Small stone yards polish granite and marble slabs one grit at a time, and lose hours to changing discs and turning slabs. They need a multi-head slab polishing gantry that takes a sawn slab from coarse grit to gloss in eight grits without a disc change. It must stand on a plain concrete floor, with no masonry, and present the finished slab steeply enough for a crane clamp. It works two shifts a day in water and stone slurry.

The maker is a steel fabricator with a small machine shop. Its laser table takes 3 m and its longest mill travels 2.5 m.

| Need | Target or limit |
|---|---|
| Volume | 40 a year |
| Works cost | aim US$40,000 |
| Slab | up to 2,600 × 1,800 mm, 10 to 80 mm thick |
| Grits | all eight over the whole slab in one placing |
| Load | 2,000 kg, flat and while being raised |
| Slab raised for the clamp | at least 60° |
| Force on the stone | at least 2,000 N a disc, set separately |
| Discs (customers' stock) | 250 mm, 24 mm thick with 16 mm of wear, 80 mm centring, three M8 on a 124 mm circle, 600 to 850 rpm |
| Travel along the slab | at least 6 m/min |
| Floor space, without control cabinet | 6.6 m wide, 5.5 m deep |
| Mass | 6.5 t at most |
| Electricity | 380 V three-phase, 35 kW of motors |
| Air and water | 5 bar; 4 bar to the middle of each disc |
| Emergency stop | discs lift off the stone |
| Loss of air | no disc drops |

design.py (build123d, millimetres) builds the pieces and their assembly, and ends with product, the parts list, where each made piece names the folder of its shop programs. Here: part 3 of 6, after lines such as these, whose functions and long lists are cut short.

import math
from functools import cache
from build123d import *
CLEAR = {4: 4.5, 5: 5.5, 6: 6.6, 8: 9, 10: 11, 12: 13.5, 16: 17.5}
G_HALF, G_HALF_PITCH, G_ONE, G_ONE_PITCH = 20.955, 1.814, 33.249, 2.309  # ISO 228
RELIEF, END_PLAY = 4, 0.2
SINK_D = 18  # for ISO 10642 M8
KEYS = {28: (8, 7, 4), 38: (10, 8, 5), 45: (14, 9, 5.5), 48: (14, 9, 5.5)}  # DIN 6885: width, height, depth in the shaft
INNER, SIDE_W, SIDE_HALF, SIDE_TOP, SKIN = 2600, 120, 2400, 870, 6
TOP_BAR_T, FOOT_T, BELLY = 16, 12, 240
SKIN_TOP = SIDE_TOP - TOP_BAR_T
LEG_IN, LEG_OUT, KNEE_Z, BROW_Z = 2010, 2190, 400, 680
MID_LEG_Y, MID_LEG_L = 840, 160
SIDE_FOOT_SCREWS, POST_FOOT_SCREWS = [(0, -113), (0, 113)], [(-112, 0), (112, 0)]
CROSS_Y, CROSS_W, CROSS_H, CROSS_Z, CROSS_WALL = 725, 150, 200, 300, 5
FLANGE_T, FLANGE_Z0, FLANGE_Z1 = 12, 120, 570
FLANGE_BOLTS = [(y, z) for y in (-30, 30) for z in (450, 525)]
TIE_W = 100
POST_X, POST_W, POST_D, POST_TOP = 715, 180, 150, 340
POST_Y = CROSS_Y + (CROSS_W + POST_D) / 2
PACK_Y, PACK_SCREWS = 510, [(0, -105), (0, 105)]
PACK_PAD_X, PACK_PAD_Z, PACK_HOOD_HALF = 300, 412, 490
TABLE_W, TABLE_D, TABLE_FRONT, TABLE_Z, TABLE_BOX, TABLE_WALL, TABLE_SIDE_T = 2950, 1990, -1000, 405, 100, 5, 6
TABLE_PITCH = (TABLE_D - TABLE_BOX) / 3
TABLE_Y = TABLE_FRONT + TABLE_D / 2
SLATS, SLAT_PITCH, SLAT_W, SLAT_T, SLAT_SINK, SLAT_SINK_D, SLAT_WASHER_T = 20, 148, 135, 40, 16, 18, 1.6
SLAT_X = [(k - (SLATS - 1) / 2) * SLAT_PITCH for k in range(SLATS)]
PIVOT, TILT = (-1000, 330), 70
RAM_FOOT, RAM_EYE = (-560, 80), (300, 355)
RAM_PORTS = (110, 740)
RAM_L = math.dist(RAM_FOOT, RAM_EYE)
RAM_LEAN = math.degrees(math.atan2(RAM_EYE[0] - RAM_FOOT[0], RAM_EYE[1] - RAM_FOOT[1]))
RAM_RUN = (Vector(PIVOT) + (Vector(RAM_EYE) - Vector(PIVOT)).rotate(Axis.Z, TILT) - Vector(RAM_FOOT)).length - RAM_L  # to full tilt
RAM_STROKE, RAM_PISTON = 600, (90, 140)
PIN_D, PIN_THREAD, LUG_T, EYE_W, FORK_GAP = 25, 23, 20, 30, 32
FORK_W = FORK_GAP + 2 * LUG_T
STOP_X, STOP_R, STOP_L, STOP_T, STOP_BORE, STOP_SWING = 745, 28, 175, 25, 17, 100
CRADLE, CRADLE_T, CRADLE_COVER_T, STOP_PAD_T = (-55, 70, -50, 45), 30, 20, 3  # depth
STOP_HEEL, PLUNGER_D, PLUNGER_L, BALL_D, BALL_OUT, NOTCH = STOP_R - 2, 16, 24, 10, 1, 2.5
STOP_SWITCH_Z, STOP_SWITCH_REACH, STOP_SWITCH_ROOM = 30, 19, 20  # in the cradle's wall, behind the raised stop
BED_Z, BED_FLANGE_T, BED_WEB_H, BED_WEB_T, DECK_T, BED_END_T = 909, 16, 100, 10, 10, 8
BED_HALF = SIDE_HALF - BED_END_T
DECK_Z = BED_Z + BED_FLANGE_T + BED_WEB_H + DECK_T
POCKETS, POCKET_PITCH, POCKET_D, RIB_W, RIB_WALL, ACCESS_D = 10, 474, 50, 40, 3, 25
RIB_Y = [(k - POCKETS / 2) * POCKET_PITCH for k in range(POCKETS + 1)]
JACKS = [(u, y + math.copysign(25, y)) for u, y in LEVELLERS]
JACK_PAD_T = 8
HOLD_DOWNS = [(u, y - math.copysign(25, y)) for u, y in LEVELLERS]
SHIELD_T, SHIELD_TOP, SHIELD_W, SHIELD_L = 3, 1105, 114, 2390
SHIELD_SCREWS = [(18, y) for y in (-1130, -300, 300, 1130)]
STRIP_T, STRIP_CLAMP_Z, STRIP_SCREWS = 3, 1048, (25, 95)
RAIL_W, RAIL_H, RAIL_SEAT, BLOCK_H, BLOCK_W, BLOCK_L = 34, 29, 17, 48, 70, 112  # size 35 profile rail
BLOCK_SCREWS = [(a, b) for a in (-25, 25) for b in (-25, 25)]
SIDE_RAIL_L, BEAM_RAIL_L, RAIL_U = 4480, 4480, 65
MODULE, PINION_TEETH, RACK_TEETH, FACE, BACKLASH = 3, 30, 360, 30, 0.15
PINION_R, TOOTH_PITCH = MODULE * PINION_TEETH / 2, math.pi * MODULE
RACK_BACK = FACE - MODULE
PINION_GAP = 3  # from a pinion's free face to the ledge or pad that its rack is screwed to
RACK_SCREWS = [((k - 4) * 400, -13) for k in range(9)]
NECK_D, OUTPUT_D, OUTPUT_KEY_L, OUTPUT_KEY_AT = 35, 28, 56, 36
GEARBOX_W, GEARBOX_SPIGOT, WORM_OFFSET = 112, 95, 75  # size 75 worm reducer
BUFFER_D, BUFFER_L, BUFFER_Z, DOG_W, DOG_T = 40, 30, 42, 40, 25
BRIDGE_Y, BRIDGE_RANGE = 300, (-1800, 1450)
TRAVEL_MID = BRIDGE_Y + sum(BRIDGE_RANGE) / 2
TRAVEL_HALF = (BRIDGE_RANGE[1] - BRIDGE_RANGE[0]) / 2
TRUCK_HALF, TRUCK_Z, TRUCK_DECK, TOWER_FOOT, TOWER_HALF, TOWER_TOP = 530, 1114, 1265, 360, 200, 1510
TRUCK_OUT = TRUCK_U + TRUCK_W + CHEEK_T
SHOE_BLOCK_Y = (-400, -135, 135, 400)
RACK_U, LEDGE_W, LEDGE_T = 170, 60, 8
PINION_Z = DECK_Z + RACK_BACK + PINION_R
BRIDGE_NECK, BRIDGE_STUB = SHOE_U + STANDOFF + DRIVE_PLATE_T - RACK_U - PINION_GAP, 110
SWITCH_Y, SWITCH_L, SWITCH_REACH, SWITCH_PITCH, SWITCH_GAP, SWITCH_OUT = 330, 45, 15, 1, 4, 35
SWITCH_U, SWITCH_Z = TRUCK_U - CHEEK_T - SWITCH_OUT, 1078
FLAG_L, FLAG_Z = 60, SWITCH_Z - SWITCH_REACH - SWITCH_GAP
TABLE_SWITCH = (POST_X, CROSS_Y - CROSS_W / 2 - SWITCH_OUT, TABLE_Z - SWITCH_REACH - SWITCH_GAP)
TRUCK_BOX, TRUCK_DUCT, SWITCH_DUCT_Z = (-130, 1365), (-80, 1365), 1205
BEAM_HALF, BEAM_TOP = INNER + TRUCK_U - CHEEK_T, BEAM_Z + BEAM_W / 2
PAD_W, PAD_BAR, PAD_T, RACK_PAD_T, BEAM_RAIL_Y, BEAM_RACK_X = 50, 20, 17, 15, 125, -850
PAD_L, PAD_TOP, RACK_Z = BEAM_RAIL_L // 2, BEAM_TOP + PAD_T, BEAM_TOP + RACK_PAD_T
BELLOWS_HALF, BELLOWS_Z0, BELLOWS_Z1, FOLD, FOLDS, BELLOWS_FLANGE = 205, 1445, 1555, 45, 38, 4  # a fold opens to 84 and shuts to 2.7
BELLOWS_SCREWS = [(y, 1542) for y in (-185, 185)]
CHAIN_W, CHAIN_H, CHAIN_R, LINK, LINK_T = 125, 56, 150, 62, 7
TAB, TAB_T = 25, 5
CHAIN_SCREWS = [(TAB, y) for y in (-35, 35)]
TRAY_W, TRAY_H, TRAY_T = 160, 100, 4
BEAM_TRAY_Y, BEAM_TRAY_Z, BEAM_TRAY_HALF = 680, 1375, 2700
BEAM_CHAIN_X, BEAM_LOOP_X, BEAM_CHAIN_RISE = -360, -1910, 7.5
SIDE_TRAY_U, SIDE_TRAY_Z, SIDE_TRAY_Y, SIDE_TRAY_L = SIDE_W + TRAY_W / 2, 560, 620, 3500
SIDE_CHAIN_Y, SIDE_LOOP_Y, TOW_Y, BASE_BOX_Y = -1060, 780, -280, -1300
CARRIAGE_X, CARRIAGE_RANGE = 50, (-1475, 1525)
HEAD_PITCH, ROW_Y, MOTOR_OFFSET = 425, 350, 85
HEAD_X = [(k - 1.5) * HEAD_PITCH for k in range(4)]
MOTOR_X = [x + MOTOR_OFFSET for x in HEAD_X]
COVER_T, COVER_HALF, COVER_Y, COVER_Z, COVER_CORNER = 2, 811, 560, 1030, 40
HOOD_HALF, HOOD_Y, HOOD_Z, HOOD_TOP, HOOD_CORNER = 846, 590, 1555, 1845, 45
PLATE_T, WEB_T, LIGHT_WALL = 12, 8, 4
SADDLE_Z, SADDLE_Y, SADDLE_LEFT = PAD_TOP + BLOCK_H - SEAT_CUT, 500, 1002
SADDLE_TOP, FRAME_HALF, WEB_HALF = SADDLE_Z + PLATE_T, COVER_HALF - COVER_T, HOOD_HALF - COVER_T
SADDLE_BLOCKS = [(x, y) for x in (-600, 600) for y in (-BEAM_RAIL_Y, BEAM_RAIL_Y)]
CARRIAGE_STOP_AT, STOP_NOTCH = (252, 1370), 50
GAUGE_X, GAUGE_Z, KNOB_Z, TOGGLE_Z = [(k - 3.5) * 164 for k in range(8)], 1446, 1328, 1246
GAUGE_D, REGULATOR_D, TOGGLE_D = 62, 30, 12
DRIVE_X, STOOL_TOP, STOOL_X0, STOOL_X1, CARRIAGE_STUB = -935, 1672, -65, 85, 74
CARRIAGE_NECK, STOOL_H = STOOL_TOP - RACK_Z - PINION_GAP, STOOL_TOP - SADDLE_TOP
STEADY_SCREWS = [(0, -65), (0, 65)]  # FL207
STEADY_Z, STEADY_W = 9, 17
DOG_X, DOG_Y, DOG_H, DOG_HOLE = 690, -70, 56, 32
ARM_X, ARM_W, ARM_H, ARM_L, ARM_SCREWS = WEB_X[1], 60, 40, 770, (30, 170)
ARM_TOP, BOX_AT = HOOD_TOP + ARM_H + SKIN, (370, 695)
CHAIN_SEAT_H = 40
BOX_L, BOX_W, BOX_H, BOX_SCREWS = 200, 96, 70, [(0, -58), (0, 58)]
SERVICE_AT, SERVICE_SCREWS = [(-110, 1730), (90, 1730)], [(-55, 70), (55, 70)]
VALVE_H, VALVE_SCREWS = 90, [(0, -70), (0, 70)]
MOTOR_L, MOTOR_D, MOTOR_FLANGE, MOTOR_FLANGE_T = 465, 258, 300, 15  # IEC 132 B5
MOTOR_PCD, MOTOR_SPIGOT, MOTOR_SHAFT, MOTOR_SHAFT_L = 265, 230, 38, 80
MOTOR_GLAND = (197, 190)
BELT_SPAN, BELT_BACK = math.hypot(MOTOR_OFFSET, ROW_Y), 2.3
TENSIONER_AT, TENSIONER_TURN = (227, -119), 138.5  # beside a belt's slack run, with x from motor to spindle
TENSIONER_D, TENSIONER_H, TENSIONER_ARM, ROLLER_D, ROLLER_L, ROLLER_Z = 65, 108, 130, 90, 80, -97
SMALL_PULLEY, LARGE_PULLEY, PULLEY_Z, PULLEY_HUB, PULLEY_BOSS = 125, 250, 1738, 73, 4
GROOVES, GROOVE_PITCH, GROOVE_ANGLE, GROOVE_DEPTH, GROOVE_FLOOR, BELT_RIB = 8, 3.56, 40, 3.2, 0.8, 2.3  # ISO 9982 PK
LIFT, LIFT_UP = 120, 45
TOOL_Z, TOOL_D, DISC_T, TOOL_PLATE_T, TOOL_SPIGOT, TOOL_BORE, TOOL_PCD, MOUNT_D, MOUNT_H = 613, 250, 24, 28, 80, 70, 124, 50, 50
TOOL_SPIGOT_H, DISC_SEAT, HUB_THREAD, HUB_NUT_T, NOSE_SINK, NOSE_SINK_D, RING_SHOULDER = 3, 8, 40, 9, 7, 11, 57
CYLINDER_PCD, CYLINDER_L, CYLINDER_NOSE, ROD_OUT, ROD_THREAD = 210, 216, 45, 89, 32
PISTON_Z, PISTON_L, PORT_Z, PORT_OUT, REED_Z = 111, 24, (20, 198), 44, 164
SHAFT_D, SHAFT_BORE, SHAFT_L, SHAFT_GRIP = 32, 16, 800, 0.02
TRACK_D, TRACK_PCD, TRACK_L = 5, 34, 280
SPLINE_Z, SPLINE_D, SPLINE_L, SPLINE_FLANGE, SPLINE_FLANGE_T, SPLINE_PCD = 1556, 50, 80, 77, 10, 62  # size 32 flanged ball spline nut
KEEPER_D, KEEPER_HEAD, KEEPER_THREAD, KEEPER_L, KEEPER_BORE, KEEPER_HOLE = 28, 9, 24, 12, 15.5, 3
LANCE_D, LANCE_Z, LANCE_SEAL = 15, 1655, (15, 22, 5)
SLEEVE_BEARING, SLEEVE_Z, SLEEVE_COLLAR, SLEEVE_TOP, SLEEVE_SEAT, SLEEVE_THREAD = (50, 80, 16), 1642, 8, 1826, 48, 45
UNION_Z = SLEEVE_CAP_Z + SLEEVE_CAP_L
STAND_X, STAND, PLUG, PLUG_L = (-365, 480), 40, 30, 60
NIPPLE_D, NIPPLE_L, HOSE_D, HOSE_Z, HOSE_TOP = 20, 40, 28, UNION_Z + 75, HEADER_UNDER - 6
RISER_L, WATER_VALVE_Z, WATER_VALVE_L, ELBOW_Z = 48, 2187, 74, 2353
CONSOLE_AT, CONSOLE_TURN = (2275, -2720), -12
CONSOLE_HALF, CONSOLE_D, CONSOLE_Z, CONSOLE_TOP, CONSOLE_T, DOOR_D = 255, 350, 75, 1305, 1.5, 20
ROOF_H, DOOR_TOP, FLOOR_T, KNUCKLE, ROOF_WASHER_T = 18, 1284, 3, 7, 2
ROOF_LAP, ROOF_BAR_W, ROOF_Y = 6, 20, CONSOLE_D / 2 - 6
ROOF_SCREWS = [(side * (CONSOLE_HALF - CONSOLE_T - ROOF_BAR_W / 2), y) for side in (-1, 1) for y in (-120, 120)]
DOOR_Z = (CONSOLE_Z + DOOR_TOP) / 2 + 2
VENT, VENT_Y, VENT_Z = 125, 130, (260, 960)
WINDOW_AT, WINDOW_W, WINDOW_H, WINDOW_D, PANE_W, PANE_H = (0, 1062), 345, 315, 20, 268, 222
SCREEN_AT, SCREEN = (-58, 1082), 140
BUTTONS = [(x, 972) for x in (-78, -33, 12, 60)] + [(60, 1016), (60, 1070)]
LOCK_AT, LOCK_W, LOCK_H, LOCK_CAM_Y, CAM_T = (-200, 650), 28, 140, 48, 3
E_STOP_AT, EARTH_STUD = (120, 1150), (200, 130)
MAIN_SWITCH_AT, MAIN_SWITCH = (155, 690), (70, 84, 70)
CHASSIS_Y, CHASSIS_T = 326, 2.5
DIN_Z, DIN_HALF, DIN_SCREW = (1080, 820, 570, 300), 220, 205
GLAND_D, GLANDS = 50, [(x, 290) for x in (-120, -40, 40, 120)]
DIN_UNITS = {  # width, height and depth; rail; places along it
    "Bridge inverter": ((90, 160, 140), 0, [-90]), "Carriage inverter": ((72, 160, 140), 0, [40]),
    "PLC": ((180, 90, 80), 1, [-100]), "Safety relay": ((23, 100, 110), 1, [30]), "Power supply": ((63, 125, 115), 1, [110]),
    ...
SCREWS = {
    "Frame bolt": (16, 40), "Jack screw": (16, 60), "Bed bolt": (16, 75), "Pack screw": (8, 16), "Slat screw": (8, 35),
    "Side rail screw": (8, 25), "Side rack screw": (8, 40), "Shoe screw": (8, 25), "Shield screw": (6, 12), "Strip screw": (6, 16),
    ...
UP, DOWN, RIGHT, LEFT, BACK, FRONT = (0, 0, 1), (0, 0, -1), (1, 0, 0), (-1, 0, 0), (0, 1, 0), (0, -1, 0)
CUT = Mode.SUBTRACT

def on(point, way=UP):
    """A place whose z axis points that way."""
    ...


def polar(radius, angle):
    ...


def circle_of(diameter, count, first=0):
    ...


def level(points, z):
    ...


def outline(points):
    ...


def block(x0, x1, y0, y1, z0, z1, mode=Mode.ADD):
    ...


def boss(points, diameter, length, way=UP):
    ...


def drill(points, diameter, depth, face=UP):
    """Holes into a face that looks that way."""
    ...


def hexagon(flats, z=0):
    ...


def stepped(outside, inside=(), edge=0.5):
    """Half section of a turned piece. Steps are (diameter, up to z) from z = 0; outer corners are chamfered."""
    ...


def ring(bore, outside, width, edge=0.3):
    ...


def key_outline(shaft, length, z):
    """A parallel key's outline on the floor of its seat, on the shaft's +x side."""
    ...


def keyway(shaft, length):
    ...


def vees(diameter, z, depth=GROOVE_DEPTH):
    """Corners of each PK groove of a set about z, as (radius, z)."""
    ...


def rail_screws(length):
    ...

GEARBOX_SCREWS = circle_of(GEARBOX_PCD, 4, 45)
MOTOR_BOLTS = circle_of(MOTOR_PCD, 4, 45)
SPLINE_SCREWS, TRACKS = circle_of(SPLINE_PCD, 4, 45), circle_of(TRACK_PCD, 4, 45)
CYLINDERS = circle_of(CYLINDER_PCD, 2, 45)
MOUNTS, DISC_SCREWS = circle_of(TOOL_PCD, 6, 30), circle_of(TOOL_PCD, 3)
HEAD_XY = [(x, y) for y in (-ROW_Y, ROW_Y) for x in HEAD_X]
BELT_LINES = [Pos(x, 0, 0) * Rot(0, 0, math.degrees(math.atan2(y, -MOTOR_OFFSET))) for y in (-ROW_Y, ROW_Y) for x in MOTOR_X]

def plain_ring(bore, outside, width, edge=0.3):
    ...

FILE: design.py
@cache
def make_hose_clip():
    with BuildPart() as piece:
        revolve(ring(HOSE_D - 0.4, HOSE_D + 1.2, 9, 0), Axis.Z)
        block(-9, 9, HOSE_D / 2 + 0.2, HOSE_D / 2 + 8, 0, 9)
    return piece.part


@cache
def make_shoulder_screw():
    shoulder = CRADLE_T + CRADLE_COVER_T
    with BuildPart() as piece:
        boss([(0, 0, 0)], 24, 11)
        boss([(0, 0, 0)], 16, shoulder, DOWN)
        boss([(0, 0, -shoulder)], 12, 18, DOWN)
        extrude(hexagon(8, 11), -6, mode=CUT)
    return piece.part


@cache
def make_stop_plunger():
    """z = 0 is the top of its ball, which is drawn pressed in by the heel of the folded stop"""
    with BuildPart() as piece:
        boss([(0, 0, -BALL_OUT)], PLUNGER_D, PLUNGER_L, DOWN)
        with Locations((0, 0, -BALL_D / 2)):
            Sphere(BALL_D / 2)
        extrude(hexagon(8, -BALL_OUT - PLUNGER_L), 5, mode=CUT)
    return piece.part


@cache
def make_spline_shaft():
    with BuildPart() as piece:
        revolve(stepped([(SHAFT_D, SHAFT_L)], [(SHAFT_BORE, SHAFT_L - KEEPER_L - LANCE_SEAL[2] - END_PLAY), (LANCE_SEAL[1], SHAFT_L - KEEPER_L - 0.5),
                                               (KEEPER_THREAD, SHAFT_L)]), Axis.Z)
        drill(level(TRACKS, SHAFT_L), TRACK_D, TRACK_L)
    return piece.part


@cache
def make_spline_nut():
    """Each row of balls is drawn as a rib"""
    with BuildPart() as piece:
        revolve(stepped([(SPLINE_FLANGE, SPLINE_FLANGE_T), (SPLINE_D - 0.02, SPLINE_L)], [(SHAFT_D + 0.6, SPLINE_L)]), Axis.Z)
        boss(level(TRACKS, 5), TRACK_D - 0.04, SPLINE_L - 10)
        drill(level(SPLINE_SCREWS, SPLINE_FLANGE_T), CLEAR[6], SPLINE_FLANGE_T)
    return piece.part


@cache
def make_buffer():
    with BuildPart() as piece:
        boss([(0, 0, 0)], BUFFER_D, BUFFER_L)
        boss([(0, 0, 0)], 8, 20, DOWN)
    return piece.part


@cache
def make_rubber_mount():
    with BuildPart() as piece:
        boss([(0, 0, 0)], MOUNT_D, MOUNT_H)
        boss([(0, 0, 0)], 10, 18, DOWN)
        drill([(0, 0, MOUNT_H)], 10, 13)
    return piece.part


@cache
def make_abrasive_disc():
    with BuildPart() as piece:
        revolve(stepped([(TOOL_D, DISC_T)], [(150, DISC_T - DISC_SEAT), (TOOL_SPIGOT, DISC_T)], 0), Axis.Z)
        with PolarLocations(100, 8):
            Box(70, 14, 2 * (DISC_T - DISC_SEAT), mode=CUT)  # water runs out between the segments
        with Locations(*[on(at, DOWN) for at in level(DISC_SCREWS, DISC_T - DISC_SEAT)]):
            CounterSinkHole(CLEAR[8] / 2, SINK_D / 2, DISC_SEAT, 90)
    return piece.part


def guide_rail(length):
    with BuildPart() as piece:
        block(-length / 2, length / 2, -RAIL_W / 2, RAIL_W / 2, 0, RAIL_H)
        for y in (-RAIL_W / 2, RAIL_W / 2):
            block(-length / 2, length / 2, y - 4, y + 4, 11, 20, CUT)
        with Locations(*[(x, 0, RAIL_H) for x in rail_screws(length)]):
            CounterBoreHole(CLEAR[8] / 2, 7, RAIL_H - RAIL_SEAT)
    return piece.part


@cache
def make_side_rail():
    return guide_rail(SIDE_RAIL_L)


@cache
def make_beam_rail():
    return guide_rail(BEAM_RAIL_L)


@cache
def make_guide_block():
    x, y, play = BLOCK_L / 2, RAIL_W / 2, 0.03
    with BuildPart() as piece:
        block(-x, x, -BLOCK_W / 2, BLOCK_W / 2, 11.5, BLOCK_H)
        block(-x, x, -y - play, y + play, 20 - play, RAIL_H + play, CUT)
        block(-x, x, 4 - y - play, y - 4 + play, 0, 20, CUT)
        drill(level(BLOCK_SCREWS, BLOCK_H), 8, 12)
    return piece.part


def finned_motor(diameter, z0, cowl, top, fins):
    """Ribbed frame and fan cowl of an induction motor on the z axis."""
    step, tip, root = 360 / fins, diameter / 2 - 3, 0.42 * diameter
    ribs = [polar(r, (k + a) * step) for k in range(fins) for r, a in ((root, -0.24), (tip, -0.1), (tip, 0.1), (root, 0.24))]
    with BuildPart() as motor:
        boss([(0, 0, cowl)], diameter, top - cowl)
        fillet(motor.edges().sort_by(Axis.Z)[-1], 0.14 * diameter)
        with BuildSketch(Plane.XY.offset(top)):
            with PolarLocations(0.21 * diameter, 12):
                Rectangle(0.22 * diameter, 0.035 * diameter)
        extrude(amount=-4, mode=CUT)
        extrude(Pos(0, 0, z0) * outline(ribs), cowl - z0)
    return motor.part


@cache
def gearmotor():
    """Worm reducer with its output on z and its brake motor along y."""
    worm = (WORM_OFFSET, 0, GEARBOX_W / 2)
    with BuildPart() as piece:
        with BuildSketch():
            with Locations((16.5, 0)):
                RectangleRounded(205, 172, 30)
        extrude(amount=GEARBOX_W)
        boss([(0, 0, 0)], GEARBOX_SPIGOT, 3, DOWN)
        for y, diameter, length in ((86, 85, 16), (102, 160, 20), (122, 125, 25)):
            boss([(worm[0], y, worm[2])], diameter, length, BACK)
        add(Pos(*worm) * Rot(-90, 0, 0) * finned_motor(152, 147, 335, 422, 24))
        block(WORM_OFFSET - 45, WORM_OFFSET + 45, 215, 305, 115, 178)
        boss([(WORM_OFFSET, 215, 155)], 24, 20, FRONT)
        drill([(0, 0, GEARBOX_W)], 50.1, GEARBOX_W + 3)
        drill(level(GEARBOX_SCREWS, 0), 8, 14, DOWN)
    return piece.part


@cache
def make_bridge_gearmotor():
    return gearmotor()


@cache
def make_carriage_gearmotor():
    return gearmotor()


@cache
def make_bridge_output():
    with BuildPart() as piece:
        revolve(ring(OUTPUT_D, 50, GEARBOX_W), Axis.Z)
        keyway(OUTPUT_D, GEARBOX_W)
    return piece.part


@cache
def make_carriage_output():
    return make_bridge_output()


@cache
def make_steady_housing():
    with BuildPart() as piece:
        with BuildSketch():
            Circle(45)
            SlotCenterToCenter(130, 32, rotation=90)
        extrude(amount=15)
        boss([(0, 0, 15)], 88, 19)
        drill([(0, 0, 34)], 48.1, 34)
        drill(level(STEADY_SCREWS, 15), 14, 15)
    return piece.part


@cache
def make_steady_ring():
    return plain_ring(NECK_D, 48, STEADY_W)


@cache
def make_head_motor():
    with BuildPart() as piece:
        boss([(0, 0, 0)], MOTOR_SPIGOT, 4, DOWN)
        boss([(0, 0, 0)], MOTOR_FLANGE, MOTOR_FLANGE_T)
        boss([(0, 0, MOTOR_FLANGE_T)], 210, 62)
        add(finned_motor(MOTOR_D, 77, 318, MOTOR_L, 36))
        block(-60, 60, 100, 175, 130, 250)  # terminal box
        boss([(0, *MOTOR_GLAND)], 32, 22, FRONT)
        drill([(0, 0, -4)], 200, 12, DOWN)
        drill([(0, 0, 0)], 45.1, 100, DOWN)
        drill(level(MOTOR_BOLTS, MOTOR_FLANGE_T), 14.5, MOTOR_FLANGE_T)
    return piece.part


@cache
def make_motor_shaft():
    with BuildPart() as piece:
        boss([(0, 0, 0)], 45, 99.9)
        boss([(0, 0, 0)], MOTOR_SHAFT, MOTOR_SHAFT_L, DOWN)
        extrude(key_outline(MOTOR_SHAFT, 70, -MOTOR_SHAFT_L / 2), KEYS[MOTOR_SHAFT][1])
        drill([(0, 0, -MOTOR_SHAFT_L)], 12, 28, DOWN)
    return piece.part


@cache
def make_belt():
    """From the motor's axis to a spindle's on +x."""
    def run(start, end):
        """The heading from one wheel to the next; the roller, which the belt's back lies on, counts with a negative radius."""
        way = end[0] - start[0]
        return math.degrees(math.atan2(way.Y, way.X) + math.asin((start[1] - end[1]) / way.length))

    def section(centre, radius, heading):
        ribs = [corner for vee in vees(2 * radius, 0, BELT_RIB) for corner in vee]
        band = [(radius + BELT_BACK, ribs[k][1]) for k in (-1, 0)]
        return Pos(centre) * Rot(0, 0, heading - 90) * (Plane.XZ * outline(ribs + band))

    roller = Vector(TENSIONER_AT) + Vector(polar(TENSIONER_ARM, TENSIONER_TURN))
    wheels = [(Vector(0, 0), SMALL_PULLEY / 2), (roller, -ROLLER_D / 2 - BELT_BACK), (Vector(BELT_SPAN, 0), LARGE_PULLEY / 2)]
    with BuildPart() as piece:
        for before, wheel, after in zip(wheels[-1:] + wheels, wheels, wheels[1:] + wheels):
            arrives, leaves, hand = run(before, wheel), run(wheel, after), math.copysign(1, wheel[1])
            revolve(section(*wheel, arrives), Axis(wheel[0], (0, 0, hand)), hand * (leaves - arrives) % 360)
            way = Vector(polar(1, leaves))
            extrude(section(*wheel, leaves), (after[0] - wheel[0]).dot(way), dir=way)
    return piece.part


@cache
def make_tensioner_arm():
    """Hangs under the deck, and is wound up against the belt before its screw is tightened"""
    with BuildPart() as piece:
        with BuildSketch(Plane.XY.offset(-TENSIONER_H)):
            with Locations((TENSIONER_ARM / 2, 0)):
                SlotCenterToCenter(TENSIONER_ARM, 50)
        extrude(amount=8)
        boss([(0, 0, 0)], TENSIONER_D, TENSIONER_H, DOWN)
        boss([(TENSIONER_ARM, 0, ROLLER_Z - 0.1)], 20, 4, DOWN)
        boss([(TENSIONER_ARM, 0, ROLLER_Z - 1)], 12, ROLLER_L + 2)
        boss([(TENSIONER_ARM, 0, ROLLER_Z + ROLLER_L + 0.1)], 20, 8)
        drill([(0, 0, 0)], 12, 25)
    return piece.part


@cache
def make_tensioner_roller():
    return plain_ring(12.1, ROLLER_D, ROLLER_L, 1)


@cache
def make_air_cylinder():
    """Round cylinder, bore 50; z = 0 is the shoulder of its nose."""
    with BuildPart() as piece:
        boss([(0, 0, 0)], 57, CYLINDER_L)
        boss([(0, 0, 0)], CYLINDER_NOSE, 28, DOWN)
        drill([(0, 0, PISTON_Z + PISTON_L + LIFT_UP)], 50, PISTON_L + LIFT)
        drill([(0, 0, -28)], 20.1, 80, DOWN)
        for z in PORT_Z:
            boss([(26, 0, z)], 14, PORT_OUT - 26, RIGHT)
            boss([(PORT_OUT - 7, 0, z)], 8, 17, BACK)  # a needle with a lock nut throttles the exhaust and sets the head's speed
    return piece.part


@cache
def make_piston_rod():
    with BuildPart() as piece:
        boss([(0, 0, PISTON_Z)], 49.9, PISTON_L)
        boss([(0, 0, -ROD_OUT)], 20, PISTON_Z + ROD_OUT)
        boss([(0, 0, -ROD_OUT)], 16, ROD_THREAD, DOWN)
    return piece.part


@cache
def make_reed_switch():
    with BuildPart() as piece:
        revolve(ring(57, 58.6, 9, 0), Axis.Z)
        block(-8, 8, -30, 0, 0, 9, CUT)
        block(-37, -28.8, -4, 4, -8, 17)
    return piece.part


@cache
def make_union_rotor():
    """Screws into the sleeve cap; its lance slides in the hollow shaft."""
    with BuildPart() as piece:
        boss([(0, 0, 0)], G_HALF, 14, DOWN)
        boss([(0, 0, 0)], LANCE_D, UNION_Z - LANCE_Z, DOWN)
        extrude(hexagon(30), 9)
        boss([(0, 0, 9)], 22, 41)
        drill([(0, 0, 50)], 13, 50 + UNION_Z - LANCE_Z)
    return piece.part


@cache
def make_union_body():
    with BuildPart() as piece:
        revolve(stepped([(48, 52), (34, 64), (NIPPLE_D, 100)], [(22.1, 40.1), (14, 100)], 1), Axis.Z)
    return piece.part


@cache
def make_water_valve():
    with BuildPart() as piece:
        revolve(stepped([(48, WATER_VALVE_L)], [(G_ONE, 18), (25, WATER_VALVE_L - 18), (G_ONE, WATER_VALVE_L)], 0), Axis.Z)
        boss([(0, 20, WATER_VALVE_L / 2)], 40, 65, BACK)
    return piece.part


@cache
def make_water_elbow():
    rise = ELBOW_Z - WATER_VALVE_Z - WATER_VALVE_L
    with BuildPart() as piece:
        boss([(0, 0, -14)], G_ONE, 20)
        boss([(0, 0, 0)], 30, rise)
        boss([(0, 0, rise - 20)], 40, 40)
        boss([(0, 0, rise)], 32, 90, LEFT)
        drill([(0, 0, -14)], 24, rise + 27, DOWN)
        drill([(-90, 0, rise)], 23, 90, LEFT)
    return piece.part


def ram_eye(z):
    boss([(-EYE_W / 2, 0, z)], 60, EYE_W, RIGHT)
    drill([(EYE_W / 2, 0, z)], PIN_D, EYE_W, RIGHT)


@cache
def make_ram_barrel():
    with BuildPart() as piece:
        boss([(0, 0, 55)], 76, 745)
        block(-EYE_W / 2, EYE_W / 2, -22, 22, 15, 55)
        ram_eye(0)
        for z in RAM_PORTS:
            boss([(33, 0, z)], 22, 17, RIGHT)
        drill([(0, 0, RAM_PISTON[1] + RAM_RUN)], 63, RAM_STROKE + RAM_PISTON[1] - RAM_PISTON[0])
        drill([(0, 0, 800)], 40.1, 100)
    return piece.part


@cache
def make_ram_rod():
    with BuildPart() as piece:
        boss([(0, 0, RAM_PISTON[0])], 62.9, RAM_PISTON[1] - RAM_PISTON[0])
        boss([(0, 0, RAM_PISTON[1])], 40, RAM_L - 80 - RAM_PISTON[1])
        block(-EYE_W / 2, EYE_W / 2, -18, 18, RAM_L - 80, RAM_L - 15)
        ram_eye(RAM_L)
    return piece.part


@cache
def make_power_pack():
    with BuildPart() as piece:
        block(-60, 60, -120, 120, 0, 8)
        block(-50, 50, -70, 70, 8, 170)
        boss([(50, 0, 100)], 175, 330, RIGHT)
        add(on((-50, 0, 100), LEFT) * finned_motor(175, 0, 200, 290, 24))
        drill(level(PACK_SCREWS, 8), CLEAR[8], 8)
    return piece.part


def bellows_section(x, inset=0, wall=FOLD + 3):
    y, z = BELLOWS_HALF - inset, BELLOWS_Z1 - BELLOWS_Z0 - inset
    return Plane.YZ.offset(x) * outline([(-y, 0), (-y, z), (y, z), (y, 0), (y - wall, 0), (y - wall, z - wall), (wall - y, z - wall), (wall - y, 0)])


@cache
def make_bellows_flange():
    with BuildPart() as piece:
        extrude(bellows_section(0), BELLOWS_FLANGE)
        drill([(0, y, z - BELLOWS_Z0) for y, z in BELLOWS_SCREWS], 6, BELLOWS_FLANGE, LEFT)
    return piece.part


def bellows(length, frames):
    """A folded hood along x from the flange on the truck to its own on the carriage, with stiff frames where its lengths join."""
    creases = [(BELLOWS_FLANGE + k * (length - 2 * BELLOWS_FLANGE) / (2 * FOLDS), FOLD * (1 - k % 2)) for k in range(2 * FOLDS + 1)]
    flange = Pos(length - BELLOWS_FLANGE, 0, 0) * make_bellows_flange()
    with BuildPart() as piece:
        loft([bellows_section(x, inset, 1.5) for x, inset in creases], ruled=True)
        for x in frames:
            extrude(bellows_section(x), BELLOWS_FLANGE)
        add(flange)
    return piece.part


@cache
def make_left_bellows():
    return bellows(LEFT_BELLOWS_L, [1200])


@cache
def make_right_bellows():
    return bellows(RIGHT_BELLOWS_L, [705, 970])


def chain_run(path, width, tab):
    """Drag chain links along a path on y = 0, with an end bracket at tab = (x, z)."""
    count = round(path.length / LINK)
    links = [Plane(path @ (k / count), x_dir=path % (k / count), z_dir=BACK).location for k in range(1, count)]
    with BuildPart() as run:
        with BuildSketch(Plane.YZ.offset((path @ 0).X)):
            with Locations((0, CHAIN_H / 2)):
                Rectangle(width, CHAIN_H)
                Rectangle(width - 2 * LINK_T, CHAIN_H - 2 * TAB_T, mode=CUT)
        sweep(path=path)
        with Locations(*links):
            Box(LINK - 20, 2 * CHAIN_H, width - 2 * LINK_T, mode=CUT)
            Cylinder(11, width, mode=CUT)
        block(tab[0], tab[0] + 2 * TAB, -width / 2, width / 2, tab[1], tab[1] + TAB_T)
        drill([(tab[0] + x, y, tab[1] + TAB_T) for x, y in CHAIN_SCREWS], CLEAR[6], TAB_T)
    return run.part


def lying_chain(loop):
    """From the fixed end at the origin along -x."""
    with BuildPart() as piece:
        add(chain_run(Edge.make_line((0, 0, CHAIN_H / 2), (-loop, 0, CHAIN_H / 2)), CHAIN_W + 2 * LINK_T + 1, (0, 0)))
        block(-loop, -20, -CHAIN_W / 2 - 0.5, CHAIN_W / 2 + 0.5, 0, CHAIN_H, CUT)
    return piece.part


def bight(loop, end, rise=0, slope=0):
    """A chain's middle line round its loop and back to x = end, where it lies higher by rise."""
    middle, top = CHAIN_H / 2, CHAIN_H / 2 + 2 * CHAIN_R + rise
    dx, dz = polar(CHAIN_R, 90 + slope)
    crest = Vector(dx - loop, 0, middle + CHAIN_R + dz)
    run = [Edge.make_three_point_arc((-loop, 0, middle), (-loop - CHAIN_R, 0, middle + CHAIN_R), crest)]
    if slope:
        climb = top - crest.Z - (CHAIN_R - dz)
        knee = crest + Vector(climb / math.tan(math.radians(slope)), 0, climb)
        run += [Edge.make_line(crest, knee), Edge.make_tangent_arc(knee, knee - crest, (knee.X - dx, 0, top))]
    return Wire([*run, Edge.make_line(run[-1] @ 1, (end, 0, top))])


BEAM_BIGHT = bight(BEAM_CHAIN_X - BEAM_LOOP_X, CARRIAGE_X + ARM_X - TAB - BEAM_CHAIN_X, ARM_TOP + CHAIN_SEAT_H - BEAM_TRAY_Z - TRAY_T - 2 * CHAIN_R, BEAM_CHAIN_RISE)
SIDE_BIGHT = bight(SIDE_LOOP_Y - SIDE_CHAIN_Y, SIDE_CHAIN_Y - BRIDGE_Y - TOW_Y - TAB)


@cache
def make_beam_chain():
    return lying_chain(BEAM_CHAIN_X - BEAM_LOOP_X)


@cache
def make_side_chain():
    return lying_chain(SIDE_LOOP_Y - SIDE_CHAIN_Y)


@cache
def make_beam_chain_bight():
    return chain_run(BEAM_BIGHT, CHAIN_W, ((BEAM_BIGHT @ 1).X, (BEAM_BIGHT @ 1).Z - CHAIN_H / 2))


@cache
def make_side_chain_bight():
    return chain_run(SIDE_BIGHT, CHAIN_W, ((SIDE_BIGHT @ 1).X, (SIDE_BIGHT @ 1).Z + CHAIN_H / 2 - TAB_T))


@cache
def make_mains_plug():  # IEC 60309, 125 A
    with BuildPart() as piece:
        revolve(stepped([(50, 40), (96, 170), (130, 200), (82, 260)], [(0, 200), (76, 260)], 0), Axis.Z)
        boss(level(circle_of(42.5, 4), 200), 10, 55)
    return piece.part


@cache
def make_air_plug():  # ISO 6150 B
    with BuildPart() as piece:
        revolve(stepped([(12, 20), (19, 28), (12, 50)], [(7, 50)]), Axis.Z)
    return piece.part


@cache
def make_water_plug():  # EN 14420-7, DN 25
    with BuildPart() as piece:
        revolve(stepped([(36, 50), (46, 58), (36.7, 92)], [(22, 92)]), Axis.Z)
    return piece.part


@cache
def make_junction_box():
    with BuildPart() as piece:
        with BuildSketch():
            RectangleRounded(BOX_L, BOX_W, 8)
        extrude(amount=BOX_H)
        block(-15, 15, -68, 68, 0, 4)
        drill(level(BOX_SCREWS, 4), CLEAR[6], 4)
    return piece.part

@cache
def make_proximity_switch():
    """z = 0 is the face under its lock nut; it senses toward -z."""
    with BuildPart() as piece:
        boss([(0, 0, -SWITCH_REACH)], 12, SWITCH_L)
        extrude(hexagon(17), 4)
    return piece.part


@cache
def make_table_switch():
    return make_proximity_switch()


@cache
def make_stop_switch():
    """Like the others, but its face lies flush in the cradle's wall"""
    with BuildPart() as piece:
        boss([(0, 0, -STOP_SWITCH_REACH)], 12, SWITCH_L)
        extrude(hexagon(17), 4)
    return piece.part


def service_plate():
    block(0, 4, -68, 68, 45, 95)
    drill([(4, y, z) for y, z in SERVICE_SCREWS], CLEAR[6], 4, RIGHT)


@cache
def make_air_service_unit():
    with BuildPart() as piece:
        service_plate()
        block(4, 115, -38, 38, 20, 75)
        boss([(80, 0, 75)], 50, 38)
        boss([(80, 0, 20)], 66, 105, DOWN)
        boss([(80, 0, -85)], 30, 22, DOWN)
        boss([(115, 0, 48)], 44, 26, RIGHT)
        boss([(30, 0, 75)], 32, 24)  # the shut-off valve's knob
    return piece.part


@cache
def make_lubricator():
    with BuildPart() as piece:
        service_plate()
        block(4, 135, -42, 42, 30, 95)
        boss([(85, 0, 30)], 84, 120, DOWN)
    return piece.part


@cache
def make_valve_block():
    with BuildPart() as piece:
        block(-35, 35, -80, 80, 0, 6)
        block(-35, 35, -60, 60, 6, 60)
        for y in (-30, 30):
            block(-15, 15, y - 15, y + 15, 60, VALVE_H)
        drill(level(VALVE_SCREWS, 6), CLEAR[6], 6)
    return piece.part


@cache
def make_gauge():
    """z = 0 is the panel's face."""
    with BuildPart() as piece:
        boss([(0, 0, -COVER_T)], GAUGE_D, 10)
        boss([(0, 0, -COVER_T)], 68, 18, DOWN)
        boss([(0, -30, -11)], 12, 18, FRONT)
        extrude(Pos(0, 0, 8) * Rot(0, 0, 135) * outline([(-8, -2), (24, -0.5), (24, 0.5), (-8, 2)]), 1)
        with BuildSketch(Plane.XY.offset(8)):
            with PolarLocations(25, 11, -45, 297):
                Rectangle(6, 1.2)
        extrude(amount=-0.4, mode=CUT)
    return piece.part


@cache
def make_regulator():
    with BuildPart() as piece:
        block(-21, 21, -21, 21, -46, -COVER_T)
        boss([(0, 0, -COVER_T)], REGULATOR_D, 12)
        extrude(Pos(0, 0, 10) * outline([polar(14 - k % 2, 15 * k) for k in range(24)]), 28)
    return piece.part


@cache
def make_toggle():
    with BuildPart() as piece:
        block(-9, 9, -14, 14, -24, -COVER_T)
        boss([(0, 0, -COVER_T)], TOGGLE_D, 11)
        boss([(0, 0, 9)], 6, 17)
    return piece.part


def button_body():
    boss([(0, 0, 0)], 22, 40, DOWN)
    boss([(0, 0, 0)], 29, 6)


@cache
def make_push_button():
    with BuildPart() as piece:
        button_body()
        boss([(0, 0, 6)], 22, 5)
    return piece.part


@cache
def make_emergency_stop_button():
    with BuildPart() as piece:
        button_body()
        boss([(0, 0, 6)], 20, 12)
        boss([(0, 0, 18)], 40, 12)
        fillet(piece.edges().sort_by(Axis.Z)[-1], 5)
    return piece.part


@cache
def make_main_switch():
    """z = 0 is the outside of the console's wall"""
    width, height, depth = MAIN_SWITCH
    with BuildPart() as piece:
        block(-width / 2, width / 2, -height / 2, height / 2, -CONSOLE_T - depth, -CONSOLE_T)
        boss([(0, 0, -CONSOLE_T)], 22, 9)
    return piece.part


@cache
def make_switch_handle():
    with BuildPart() as piece:
        with BuildSketch():
            RectangleRounded(66, 66, 6)
        extrude(amount=5)
        boss([(0, 0, 5)], 58, 9)
        block(-6, 6, -29, 29, 14, 32)
        drill([(6, 16, 22)], 9, 12, RIGHT)  # for a padlock
        drill([(0, 0, 0)], 22, 10, DOWN)
    return piece.part


def snap_in(width, height, depth, bezel):
    """A unit with a bezel on z = 0 and two barbs behind the sheet."""
    x, y = width / 2 - 0.2, height / 2 - 0.2
    block(-x - 5, x + 5, -y - 5, y + 5, 0, bezel)
    block(-x, x, -y, y, -depth, 0)
    for side in (-1, 1):
        barb = [(side * y, -CONSOLE_T), (side * (y + 0.7), -CONSOLE_T), (side * y, -CONSOLE_T - 5)]
        extrude(Plane.YZ * outline(barb), 8, both=True)


@cache
def make_touch_panel():
    with BuildPart() as piece:
        snap_in(SCREEN, SCREEN, 40, 6)
        block(8 - SCREEN / 2, SCREEN / 2 - 8, 8 - SCREEN / 2, SCREEN / 2 - 8, 5, 6, CUT)
    return piece.part


@cache
def make_door_lock():
    with BuildPart() as piece:
        snap_in(LOCK_W, LOCK_H, DOOR_D + CONSOLE_T - 0.1, 4)
        block(-9, 9, -55, 30, 4, 7)
        drill([(0, LOCK_CAM_Y, 4)], 16.1, 30)
    return piece.part


@cache
def make_lock_barrel():
    with BuildPart() as piece:
        boss([(0, 0, 0)], 16, DOOR_D + CONSOLE_T + 7)
        block(-4, 4, -4, 4, -CAM_T + 0.5, 0)
        drill([(0, 0, -CAM_T)], 6, 16, DOWN)
    return piece.part


@cache
def make_lock_cam():
    with BuildPart() as piece:
        block(-20, 10, -10, 10, -CAM_T, 0)
        extrude(Plane.YZ * outline([(-10, -CAM_T), (10, -CAM_T), (10, -2.2), (2, 0), (-2, 0), (-10, -2.2)]), -48)  # ramps draw the door onto its foam
        Box(8.1, 8.1, 2 * CAM_T, mode=CUT)
    return piece.part


@cache
def make_filter_fan():
    with BuildPart() as piece:
        snap_in(VENT, VENT, 50, 8)
        with Locations((0, 0, 8)):
            with GridLocations(1, 14, 1, 8):
                Box(VENT - 16, 7, 8, mode=CUT)
    return piece.part


@cache
def make_outlet_filter():
    with BuildPart() as piece:
        snap_in(VENT, VENT, 16, 8)
        with GridLocations(1, 14, 1, 8):
            Box(VENT - 16, 7, 40, mode=CUT)
    return piece.part


@cache
def make_hinge_pin_half():
    """Weld-on lift-off hinge; this half's leaf lies on the fixed side."""
    with BuildPart() as piece:
        boss([(0, 0, 0)], 2 * KNUCKLE - 1, 30, DOWN)
        boss([(0, 0, 0)], 6, 22)
        block(-KNUCKLE, -2, 2, 22, -30, 0)
    return piece.part


@cache
def make_hinge_socket_half():
    with BuildPart() as piece:
        boss([(0, 0, 0)], 2 * KNUCKLE - 1, 30)
        block(-KNUCKLE, -2, -16, -2, 0, 30)
        drill([(0, 0, 0)], 6.1, 24, DOWN)
    return piece.part


@cache
def make_window_pane():
    with BuildPart() as piece:
        block(-PANE_W / 2 - 12, PANE_W / 2 + 12, -PANE_H / 2 - 12, PANE_H / 2 + 12, 0, 3)
    return piece.part


@cache
def make_earth_stud():
    with BuildPart() as piece:
        boss([(0, 0, 0)], 12, 3)
        boss([(0, 0, 0)], 6, 15)
    return piece.part


@cache
def make_window_magnet():
    with BuildPart() as piece:
        boss([(0, 0, 0)], 13, WINDOW_D - CONSOLE_T)
    return piece.part


@cache
def make_cable_gland():
    with BuildPart() as piece:
        boss([(0, 0, 0)], GLAND_D, 12, DOWN)
        extrude(hexagon(57), 24)
        drill([(0, 0, 24)], 36, 36)
    return piece.part


@cache
def make_din_rail():
    half = [(13.5, 0), (13.5, 6.5), (17.5, 6.5), (17.5, 7.5), (12.5, 7.5), (12.5, 1)]
    with BuildPart() as piece:
        extrude(Plane.YZ * outline(half + [(-y, z) for y, z in half[::-1]]), DIN_HALF, both=True)
        drill([(x, 0, 1) for x in (-DIN_SCREW, DIN_SCREW)], 5, 1)
    return piece.part


@cache
def make_din_unit(name):
    """Switchgear that clips on an EN 60715 rail"""
    width, height, depth = DIN_UNITS[name][0]
    with BuildPart() as piece:
        block(-width / 2, width / 2, -height / 2, height / 2, 4, 0.7 * depth)
        block(-width / 2, width / 2, -height / 3, height / 3, 4, depth)
        foot = [(17.8, 4), (17, 6.45), (17.6, 6.45), (17.6, 7.5)]
        extrude(Plane.YZ * outline(foot + [(-y, z) for y, z in foot[::-1]]), width, both=True, mode=CUT)
    return piece.part


# ======== Where each copy stands

TURN = Rot(0, 0, 180)
BOTH = (Pos(), TURN)
UPRIGHT = Plane.YZ.location  # z outward, y up
FACING = Plane.XZ.location  # z to the front, y up
SIDES = [turn * Pos(INNER, 0, 0) for turn in BOTH]  # right, left
RIGHT_SIDE = SIDES[0]
BRIDGE = Pos(0, BRIDGE_Y, 0)
TRUCKS = [BRIDGE * side for side in SIDES]
TRAVELS = [Pos(0, TRAVEL_MID, 0) * side for side in SIDES]
CARRIAGE = Pos(CARRIAGE_X, BRIDGE_Y, 0)
ROWS = [CARRIAGE * turn for turn in BOTH]
HEADS = [CARRIAGE * Pos(x, y, 0) * BOTH[y > 0] for x, y in HEAD_XY]
MOTORS = [CARRIAGE * Pos(x, 0, HOOD_TOP) for x in MOTOR_X]
CONSOLE = Pos(*CONSOLE_AT, 0) * Rot(0, 0, CONSOLE_TURN)
HINGES = [Pos(x, 0, 0) for x in (-POST_X, POST_X)]
FORK = [Pos(side * (FORK_GAP + LUG_T) / 2, 0, 0) for side in (-1, 1)]
TABLE_MID = TABLE_Z + TABLE_BOX / 2
SLAT_SEATS = [Pos(x, TABLE_Y + side * 1.5 * TABLE_PITCH, TABLE_Z + TABLE_BOX + SLAT_T - SLAT_SINK) for x in SLAT_X for side in (-1, 1)]
STOPS = [Pos(-side * STOP_X, TABLE_FRONT - CRADLE_COVER_T - CRADLE_T / 2, TABLE_MID) * BOTH[side < 0] for side in (1, -1)]


def each(frames, *places):
    return [frame * place for frame in frames for place in places]


def spots(frames, points, way=UP):
    return each(frames, *[on(p, way) for p in points])


def stack(z, turn=Pos()):
    return each(HEADS, Pos(0, 0, z) * turn)


def meshing(rack, axis):
    """The place of a pinion on that axis, turned so that a tooth stands in a gap of the rack."""
    along = (rack.inverse() * axis).position.X
    gap = (math.floor(along / TOOTH_PITCH) + 0.5) * TOOTH_PITCH
    return rack * Pos(along, PINION_R, PINION_GAP) * Rot(0, 0, math.degrees((gap - along) / PINION_R) - 90)


MEMBER_ENDS = each(SIDES, Pos(0, -CROSS_Y, 0), Pos(0, CROSS_Y, 0))
POSTS = [Pos(x, y, 0) for y in (-POST_Y, POST_Y) for x in (-POST_X, POST_X)]
PINS = [hinge * Pos(0, *at) * on((0, 0, 0), way) for at in (PIVOT, RAM_FOOT, RAM_EYE) for hinge, way in zip(HINGES, (RIGHT, LEFT))]
RAMS = [hinge * Pos(0, *RAM_FOOT) * Rot(-RAM_LEAN, 0, 0) * turn for hinge, turn in zip(HINGES, BOTH)]
SIDE_RAILS = each(SIDES, Pos(RAIL_U, 0, DECK_Z) * Rot(0, 0, 90))
BEAM_RAILS = [CARRIAGE * Pos(0, y, PAD_TOP) for y in (-BEAM_RAIL_Y, BEAM_RAIL_Y)]
SIDE_BLOCKS = each(TRUCKS, *[Pos(RAIL_U, y, DECK_Z) * Rot(0, 0, 90) for y in SHOE_BLOCK_Y])
BEAM_BLOCKS = spots([CARRIAGE], level(SADDLE_BLOCKS, PAD_TOP))
RACKS = each(TRAVELS, Pos(RACK_U, 0, DECK_Z + RACK_BACK) * UPRIGHT) + [BRIDGE * Pos(BEAM_RACK_X, PINION_R, RACK_Z) * TURN]
GEARBOXES = each(TRUCKS, Pos(RACK_U + PINION_GAP + BRIDGE_NECK, 0, PINION_Z) * UPRIGHT) + [CARRIAGE * Pos(DRIVE_X, 0, STOOL_TOP) * TURN]
PINIONS = [meshing(rack, axis) for rack, axis in zip(RACKS, GEARBOXES)]
OUTPUTS = [pinion * Pos(0, 0, neck) for pinion, neck in zip(PINIONS, (BRIDGE_NECK, BRIDGE_NECK, CARRIAGE_NECK))]
STOOL_AT = [CARRIAGE * Pos(DRIVE_X, 0, SADDLE_TOP)]
SHIELDS = spots(SIDES, [(0, side * BED_HALF / 2, DECK_Z) for side in (-1, 1)])
BED_ENDS = each(SIDES, *[Pos(SIDE_W / 2, 0, 0) * turn for turn in BOTH])
SIDE_FEET = each(BED_ENDS, Pos(0, MID_LEG_Y, 0), Pos(0, (LEG_IN + LEG_OUT) / 2, 0))
PACK_PADS = [Pos(x, CROSS_Y, PACK_PAD_Z) * Rot(0, 0, 90) for x in (-PACK_PAD_X, PACK_PAD_X)]
TRUCK_SWITCHES = spots(TRUCKS, [(SWITCH_U, y, SWITCH_Z) for y in (-SWITCH_Y, SWITCH_Y)])
END_STOPS = each(TRAVELS, *[Pos(RACK_U - LEDGE_T - DOG_W / 2, 0, DECK_Z + LEDGE_T) * turn * Pos(0, TRAVEL_HALF + TRUCK_HALF + BUFFER_L, 0) for turn in BOTH])
DOG_LINES = [CARRIAGE * Pos(0, DOG_Y, 0) * turn for turn in BOTH]
BEAM_DOGS = [line * Pos(DOG_X + DOG_T + abs(end) + BUFFER_L, 0, BEAM_TOP) for line, end in zip(DOG_LINES, CARRIAGE_RANGE[::-1])]
AIR_CYLINDERS = each(HEADS, *[Pos(x, y, SADDLE_TOP) * Rot(0, 0, 90) for x, y in CYLINDERS])
SLEEVE_BEARINGS = spots(HEADS, [(0, 0, SLEEVE_Z + SLEEVE_COLLAR), (0, 0, PULLEY_Z - SLEEVE_BEARING[2])])
TENSIONERS = each(each([CARRIAGE], *BELT_LINES), Pos(*TENSIONER_AT, HOOD_TOP - PLATE_T) * Rot(0, 0, TENSIONER_TURN))
STANDS = [CARRIAGE * Pos(x, y, 0) * BOTH[y < 0] for y in (-ROW_Y, ROW_Y) for x in STAND_X]
VALVES = spots([CARRIAGE], [(x, 0, SADDLE_TOP) for x in HEAD_X])
SERVICE = spots([CARRIAGE], [(WEB_HALF, y, z) for y, z in SERVICE_AT])
BEAM_CHAIN = BRIDGE * Pos(BEAM_CHAIN_X, BEAM_TRAY_Y, BEAM_TRAY_Z + TRAY_T)
SIDE_CHAIN = RIGHT_SIDE * Pos(SIDE_TRAY_U, SIDE_CHAIN_Y, SIDE_TRAY_Z + TRAY_T) * Rot(0, 0, -90)
BOXES = [RIGHT_SIDE * Pos(SIDE_W + PLATE_T, BASE_BOX_Y, SIDE_TRAY_Z + TRAY_T + CHAIN_H / 2) * UPRIGHT, *each(TRUCKS, Pos(TRUCK_OUT, *TRUCK_BOX) * UPRIGHT), CARRIAGE * Pos(*BOX_AT, ARM_TOP)]
LEFT_BELLOWS_L = BEAM_HALF + CARRIAGE_X - SADDLE_LEFT - SKIN
RIGHT_BELLOWS_L = BEAM_HALF - CARRIAGE_X - WEB_HALF - SKIN
BELLOWS_PLATES = [row * Pos(x, 0, 0) for row, x in zip(ROWS, (WEB_HALF, SADDLE_LEFT))]
INWARD = Plane((0, 0, 0), x_dir=LEFT, z_dir=BACK).location
DOOR = CONSOLE * Pos(0, 0, DOOR_Z) * INWARD
CONSOLE_FEET = [CONSOLE * Pos(side * (CONSOLE_HALF - 44), 0, 0) for side in (-1, 1)]
ROOF_SEATS = spots([CONSOLE * Pos(0, ROOF_Y, 0)], level(ROOF_SCREWS, CONSOLE_TOP + CONSOLE_T))
STUDS = [CONSOLE * on((EARTH_STUD[0], CONSOLE_T, EARTH_STUD[1]), BACK), CONSOLE * Pos(200, 270, CONSOLE_Z), BOXES[0] * Pos(-150, 0, -PLATE_T),
         BOXES[1] * Pos(-30, 100, 0), CARRIAGE * Pos(470, 120, HOOD_TOP)]  # door, console, side frame, bridge, carriage
WINDOW = CONSOLE * Pos(WINDOW_AT[0], -WINDOW_D, WINDOW_AT[1]) * INWARD
DOOR_HINGES = spots([CONSOLE], [(CONSOLE_HALF + KNUCKLE, DOOR_D, DOOR_Z + z) for z in (-450, 450)])
WINDOW_HINGES = spots([CONSOLE], [(WINDOW_AT[0] + WINDOW_W / 2 + KNUCKLE, -KNUCKLE, WINDOW_AT[1] + z) for z in (-100, 100)])
LOCK = CONSOLE * Pos(LOCK_AT[0], 0, LOCK_AT[1]) * FACING
LOCK_CAM = LOCK * Pos(0, LOCK_CAM_Y, -DOOR_D - CONSOLE_T)
BUTTON_SEATS = spots([CONSOLE], [(x, 0, z) for x, z in BUTTONS], FRONT) + spots([CONSOLE], [(CONSOLE_HALF, *E_STOP_AT)], RIGHT)
CARRIAGE_STOPS = [CARRIAGE * on((way[0] * FRAME_HALF, -CARRIAGE_STOP_AT[0], CARRIAGE_STOP_AT[1]), way) for way in (RIGHT, LEFT)]
ISOLATOR = CONSOLE * Pos(CONSOLE_HALF, *MAIN_SWITCH_AT) * UPRIGHT
LIDS = ("Front lid", "Left rear lid", "Right rear lid")
DIN_RAILS = [CONSOLE * Pos(0, CHASSIS_Y, z) * FACING for z in DIN_Z]


def panel_row(z):
    return [CARRIAGE * Pos(x, -COVER_Y, z) * FACING for x in GAUGE_X]


AT = {
    # Side frames
    "Outer skin": each(SIDES, *[Pos(SIDE_W - SKIN / 2, 0, 0) * turn for turn in BOTH]),
    "Inner skin": each(SIDES, *[Pos(SKIN / 2, 0, 0) * turn for turn in BOTH]),
    "End rim": BED_ENDS,
    "Belly rim": BED_ENDS,
    "Baffle": spots(SIDES, [(SIDE_W / 2, y, BELLY + SKIN) for y in (-MID_LEG_Y - 60, 0, MID_LEG_Y + 60)]),
    "Bolt pad": spots(SIDES, [(SKIN, y, 0) for y in (CROSS_Y, -CROSS_Y)]),
    "Top bar": each(SIDES, Pos(0, 0, SKIN_TOP)),
    "Jack pad": spots(SIDES, level(JACKS, SIDE_TOP)),
    "Middle leg": each(BED_ENDS, Pos(0, MID_LEG_Y, FOOT_T)),
    "Side foot": SIDE_FEET,
    "Side tray": [RIGHT_SIDE * Pos(SIDE_TRAY_U, SIDE_TRAY_Y, SIDE_TRAY_Z) * Rot(0, 0, -90)],
    "Box pad": BOXES[:1] + PACK_PADS,
    # Cross frame
    "Cross member": each(BOTH, Pos(0, -CROSS_Y, CROSS_Z)),
    "Side tie": each(SIDES, Pos(-FLANGE_T - 15 - TIE_W / 2, 0, CROSS_Z)),
    "Member flange": MEMBER_ENDS,
    "Lifting gusset": each(MEMBER_ENDS, Pos(-FLANGE_T, 0, CROSS_Z + CROSS_H / 2)),
    "Knee": spots(MEMBER_ENDS, [(-FLANGE_T, side * (CROSS_W / 2 - 16), CROSS_Z - CROSS_H / 2) for side in (-1, 1)]),
    "Post": each(POSTS, Pos(0, 0, FOOT_T)),
    "Post cap": each(POSTS, Pos(0, 0, POST_TOP)),
    "Post foot": POSTS,
    "Foot screw": spots(SIDE_FEET, level(SIDE_FOOT_SCREWS, SCREWS["Foot screw"][1])) + spots(POSTS, level(POST_FOOT_SCREWS, SCREWS["Foot screw"][1])),
    "Hinge lug": each(each(HINGES, Pos(0, *PIVOT)), *FORK),
    "Ram anchor": each(each(HINGES, Pos(0, *RAM_FOOT)), *FORK),
    "Rest pad": each(HINGES, Pos(0, CROSS_Y, CROSS_Z + CROSS_H / 2)),
    "Switch tab": [Pos(*TABLE_SWITCH)] + each(TRUCK_SWITCHES, Pos(0, 0, -PLATE_T) * Rot(0, 0, -90)),
    "Table switch": [on(TABLE_SWITCH, DOWN)],
    "Pack shelf": [Pos(0, PACK_Y, CROSS_Z - CROSS_H / 2)],
    "Power pack": [Pos(0, PACK_Y, CROSS_Z - CROSS_H / 2)],
    "Pack screw": spots([Pos(0, PACK_Y, CROSS_Z - CROSS_H / 2)], level(PACK_SCREWS, 8)),
    "Pack hood": [Pos()],
    "Pack hood screw": spots(PACK_PADS, level(BOX_SCREWS, COVER_T)),
    "Frame bolt": spots(MEMBER_ENDS, [(-FLANGE_T, y, z) for y, z in FLANGE_BOLTS], LEFT),
    "Ram barrel": RAMS,
    "Ram rod": RAMS,
    "Hinge pin": each(PINS, Pos(0, 0, -FORK_W / 2 - 8)),
    "Pin nut": each(PINS, Pos(0, 0, FORK_W / 2 + 0.5)),
    # Table
    "Edge bearer": [Pos(0, TABLE_Y, TABLE_MID) * turn * Pos(0, -1.5 * TABLE_PITCH, 0) for turn in BOTH],
    "Middle bearer": [Pos(0, TABLE_Y + side * TABLE_PITCH / 2, TABLE_MID) for side in (-1, 1)],
    "Joist": [hinge * Pos(0, TABLE_Y + k * TABLE_PITCH, TABLE_MID) for k in (-1, 0, 1) for hinge in HINGES],
    "Table side": [Pos(side * (TABLE_W - TABLE_SIDE_T) / 2, TABLE_Y, TABLE_MID) for side in (-1, 1)],
    "Table lug": each(HINGES, Pos(0, *PIVOT)),
    "Hinge bush": spots(HINGES, [(-EYE_W / 2, *PIVOT)], RIGHT),
    "Ram lug": each(each(HINGES, Pos(0, *RAM_EYE)), *FORK),
    "Slat": [Pos(x, TABLE_Y, TABLE_Z + TABLE_BOX) for x in SLAT_X],
    "Slat washer": SLAT_SEATS,
    "Slat screw": each(SLAT_SEATS, Pos(0, 0, SLAT_WASHER_T)),
    "Stop back": each([Pos(0, (CRADLE_T + CRADLE_COVER_T) / 2, 0)], *STOPS),
    "Stop cradle": STOPS,
    "Stop pad": each([Pos(0, (STOP_PAD_T - CRADLE_T) / 2, 0)], *STOPS),
    "Stop cover": each([Pos(0, -(CRADLE_T + CRADLE_COVER_T) / 2, 0)], *STOPS),
    "Slab stop": each([Pos(0, STOP_PAD_T / 2, 0)], *STOPS),
    "Stop plunger": each(STOPS, Pos(0, 0, -STOP_HEEL)),
    "Shoulder screw": [on((x, TABLE_FRONT - CRADLE_T - 2 * CRADLE_COVER_T, TABLE_MID), FRONT) for x in (-STOP_X, STOP_X)],
    "Stop switch": each(STOPS, on((CRADLE[0], 0, STOP_SWITCH_Z), LEFT)),
    # Rail beds
    "Bed flange": each(SIDES, Pos(0, 0, BED_Z)),
    "Bed web": each(SIDES, Pos(POCKET_D, 0, BED_Z + BED_FLANGE_T)),
    "Bed rib": spots(SIDES, [(POCKET_D / 2, y, BED_Z + BED_FLANGE_T) for y in RIB_Y]),
    "Bed deck": each(SIDES, Pos(0, 0, DECK_Z)),
    "Bed end": each(BED_ENDS, Pos(0, BED_HALF, BED_Z)),
    "Rack ledge": each(TRAVELS, Pos(RACK_U, 0, DECK_Z) * TURN),
    "End stop": END_STOPS,
    "Jack screw": spots(SIDES, level(JACKS, SIDE_TOP + JACK_PAD_T + SCREWS["Jack screw"][1])),
    "Bed bolt": spots(SIDES, level(HOLD_DOWNS, BED_Z + BED_FLANGE_T)),
    "Side rail": SIDE_RAILS,
    "Side rail screw": spots(SIDE_RAILS, [(x, 0, RAIL_SEAT) for x in rail_screws(SIDE_RAIL_L)]),
    "Rack": RACKS,
    "Side rack screw": spots(RACKS[:2], level(RACK_SCREWS, FACE)),
    "Rail shield": SHIELDS,
    "Shield screw": spots(SHIELDS, level(SHIELD_SCREWS, SHIELD_T)),
    "Limit flag": spots(TRAVELS, [(0, side * (TRAVEL_HALF + SWITCH_Y), FLAG_Z) for side in (-1, 1)]),  # each lies beyond the reach of the other end's switch
    "Rail strip": each(SIDES, Pos(0, 0, STRIP_CLAMP_Z)),
    "Strip clamp": each(BED_ENDS, Pos(0, SIDE_HALF + STRIP_T, STRIP_CLAMP_Z)),
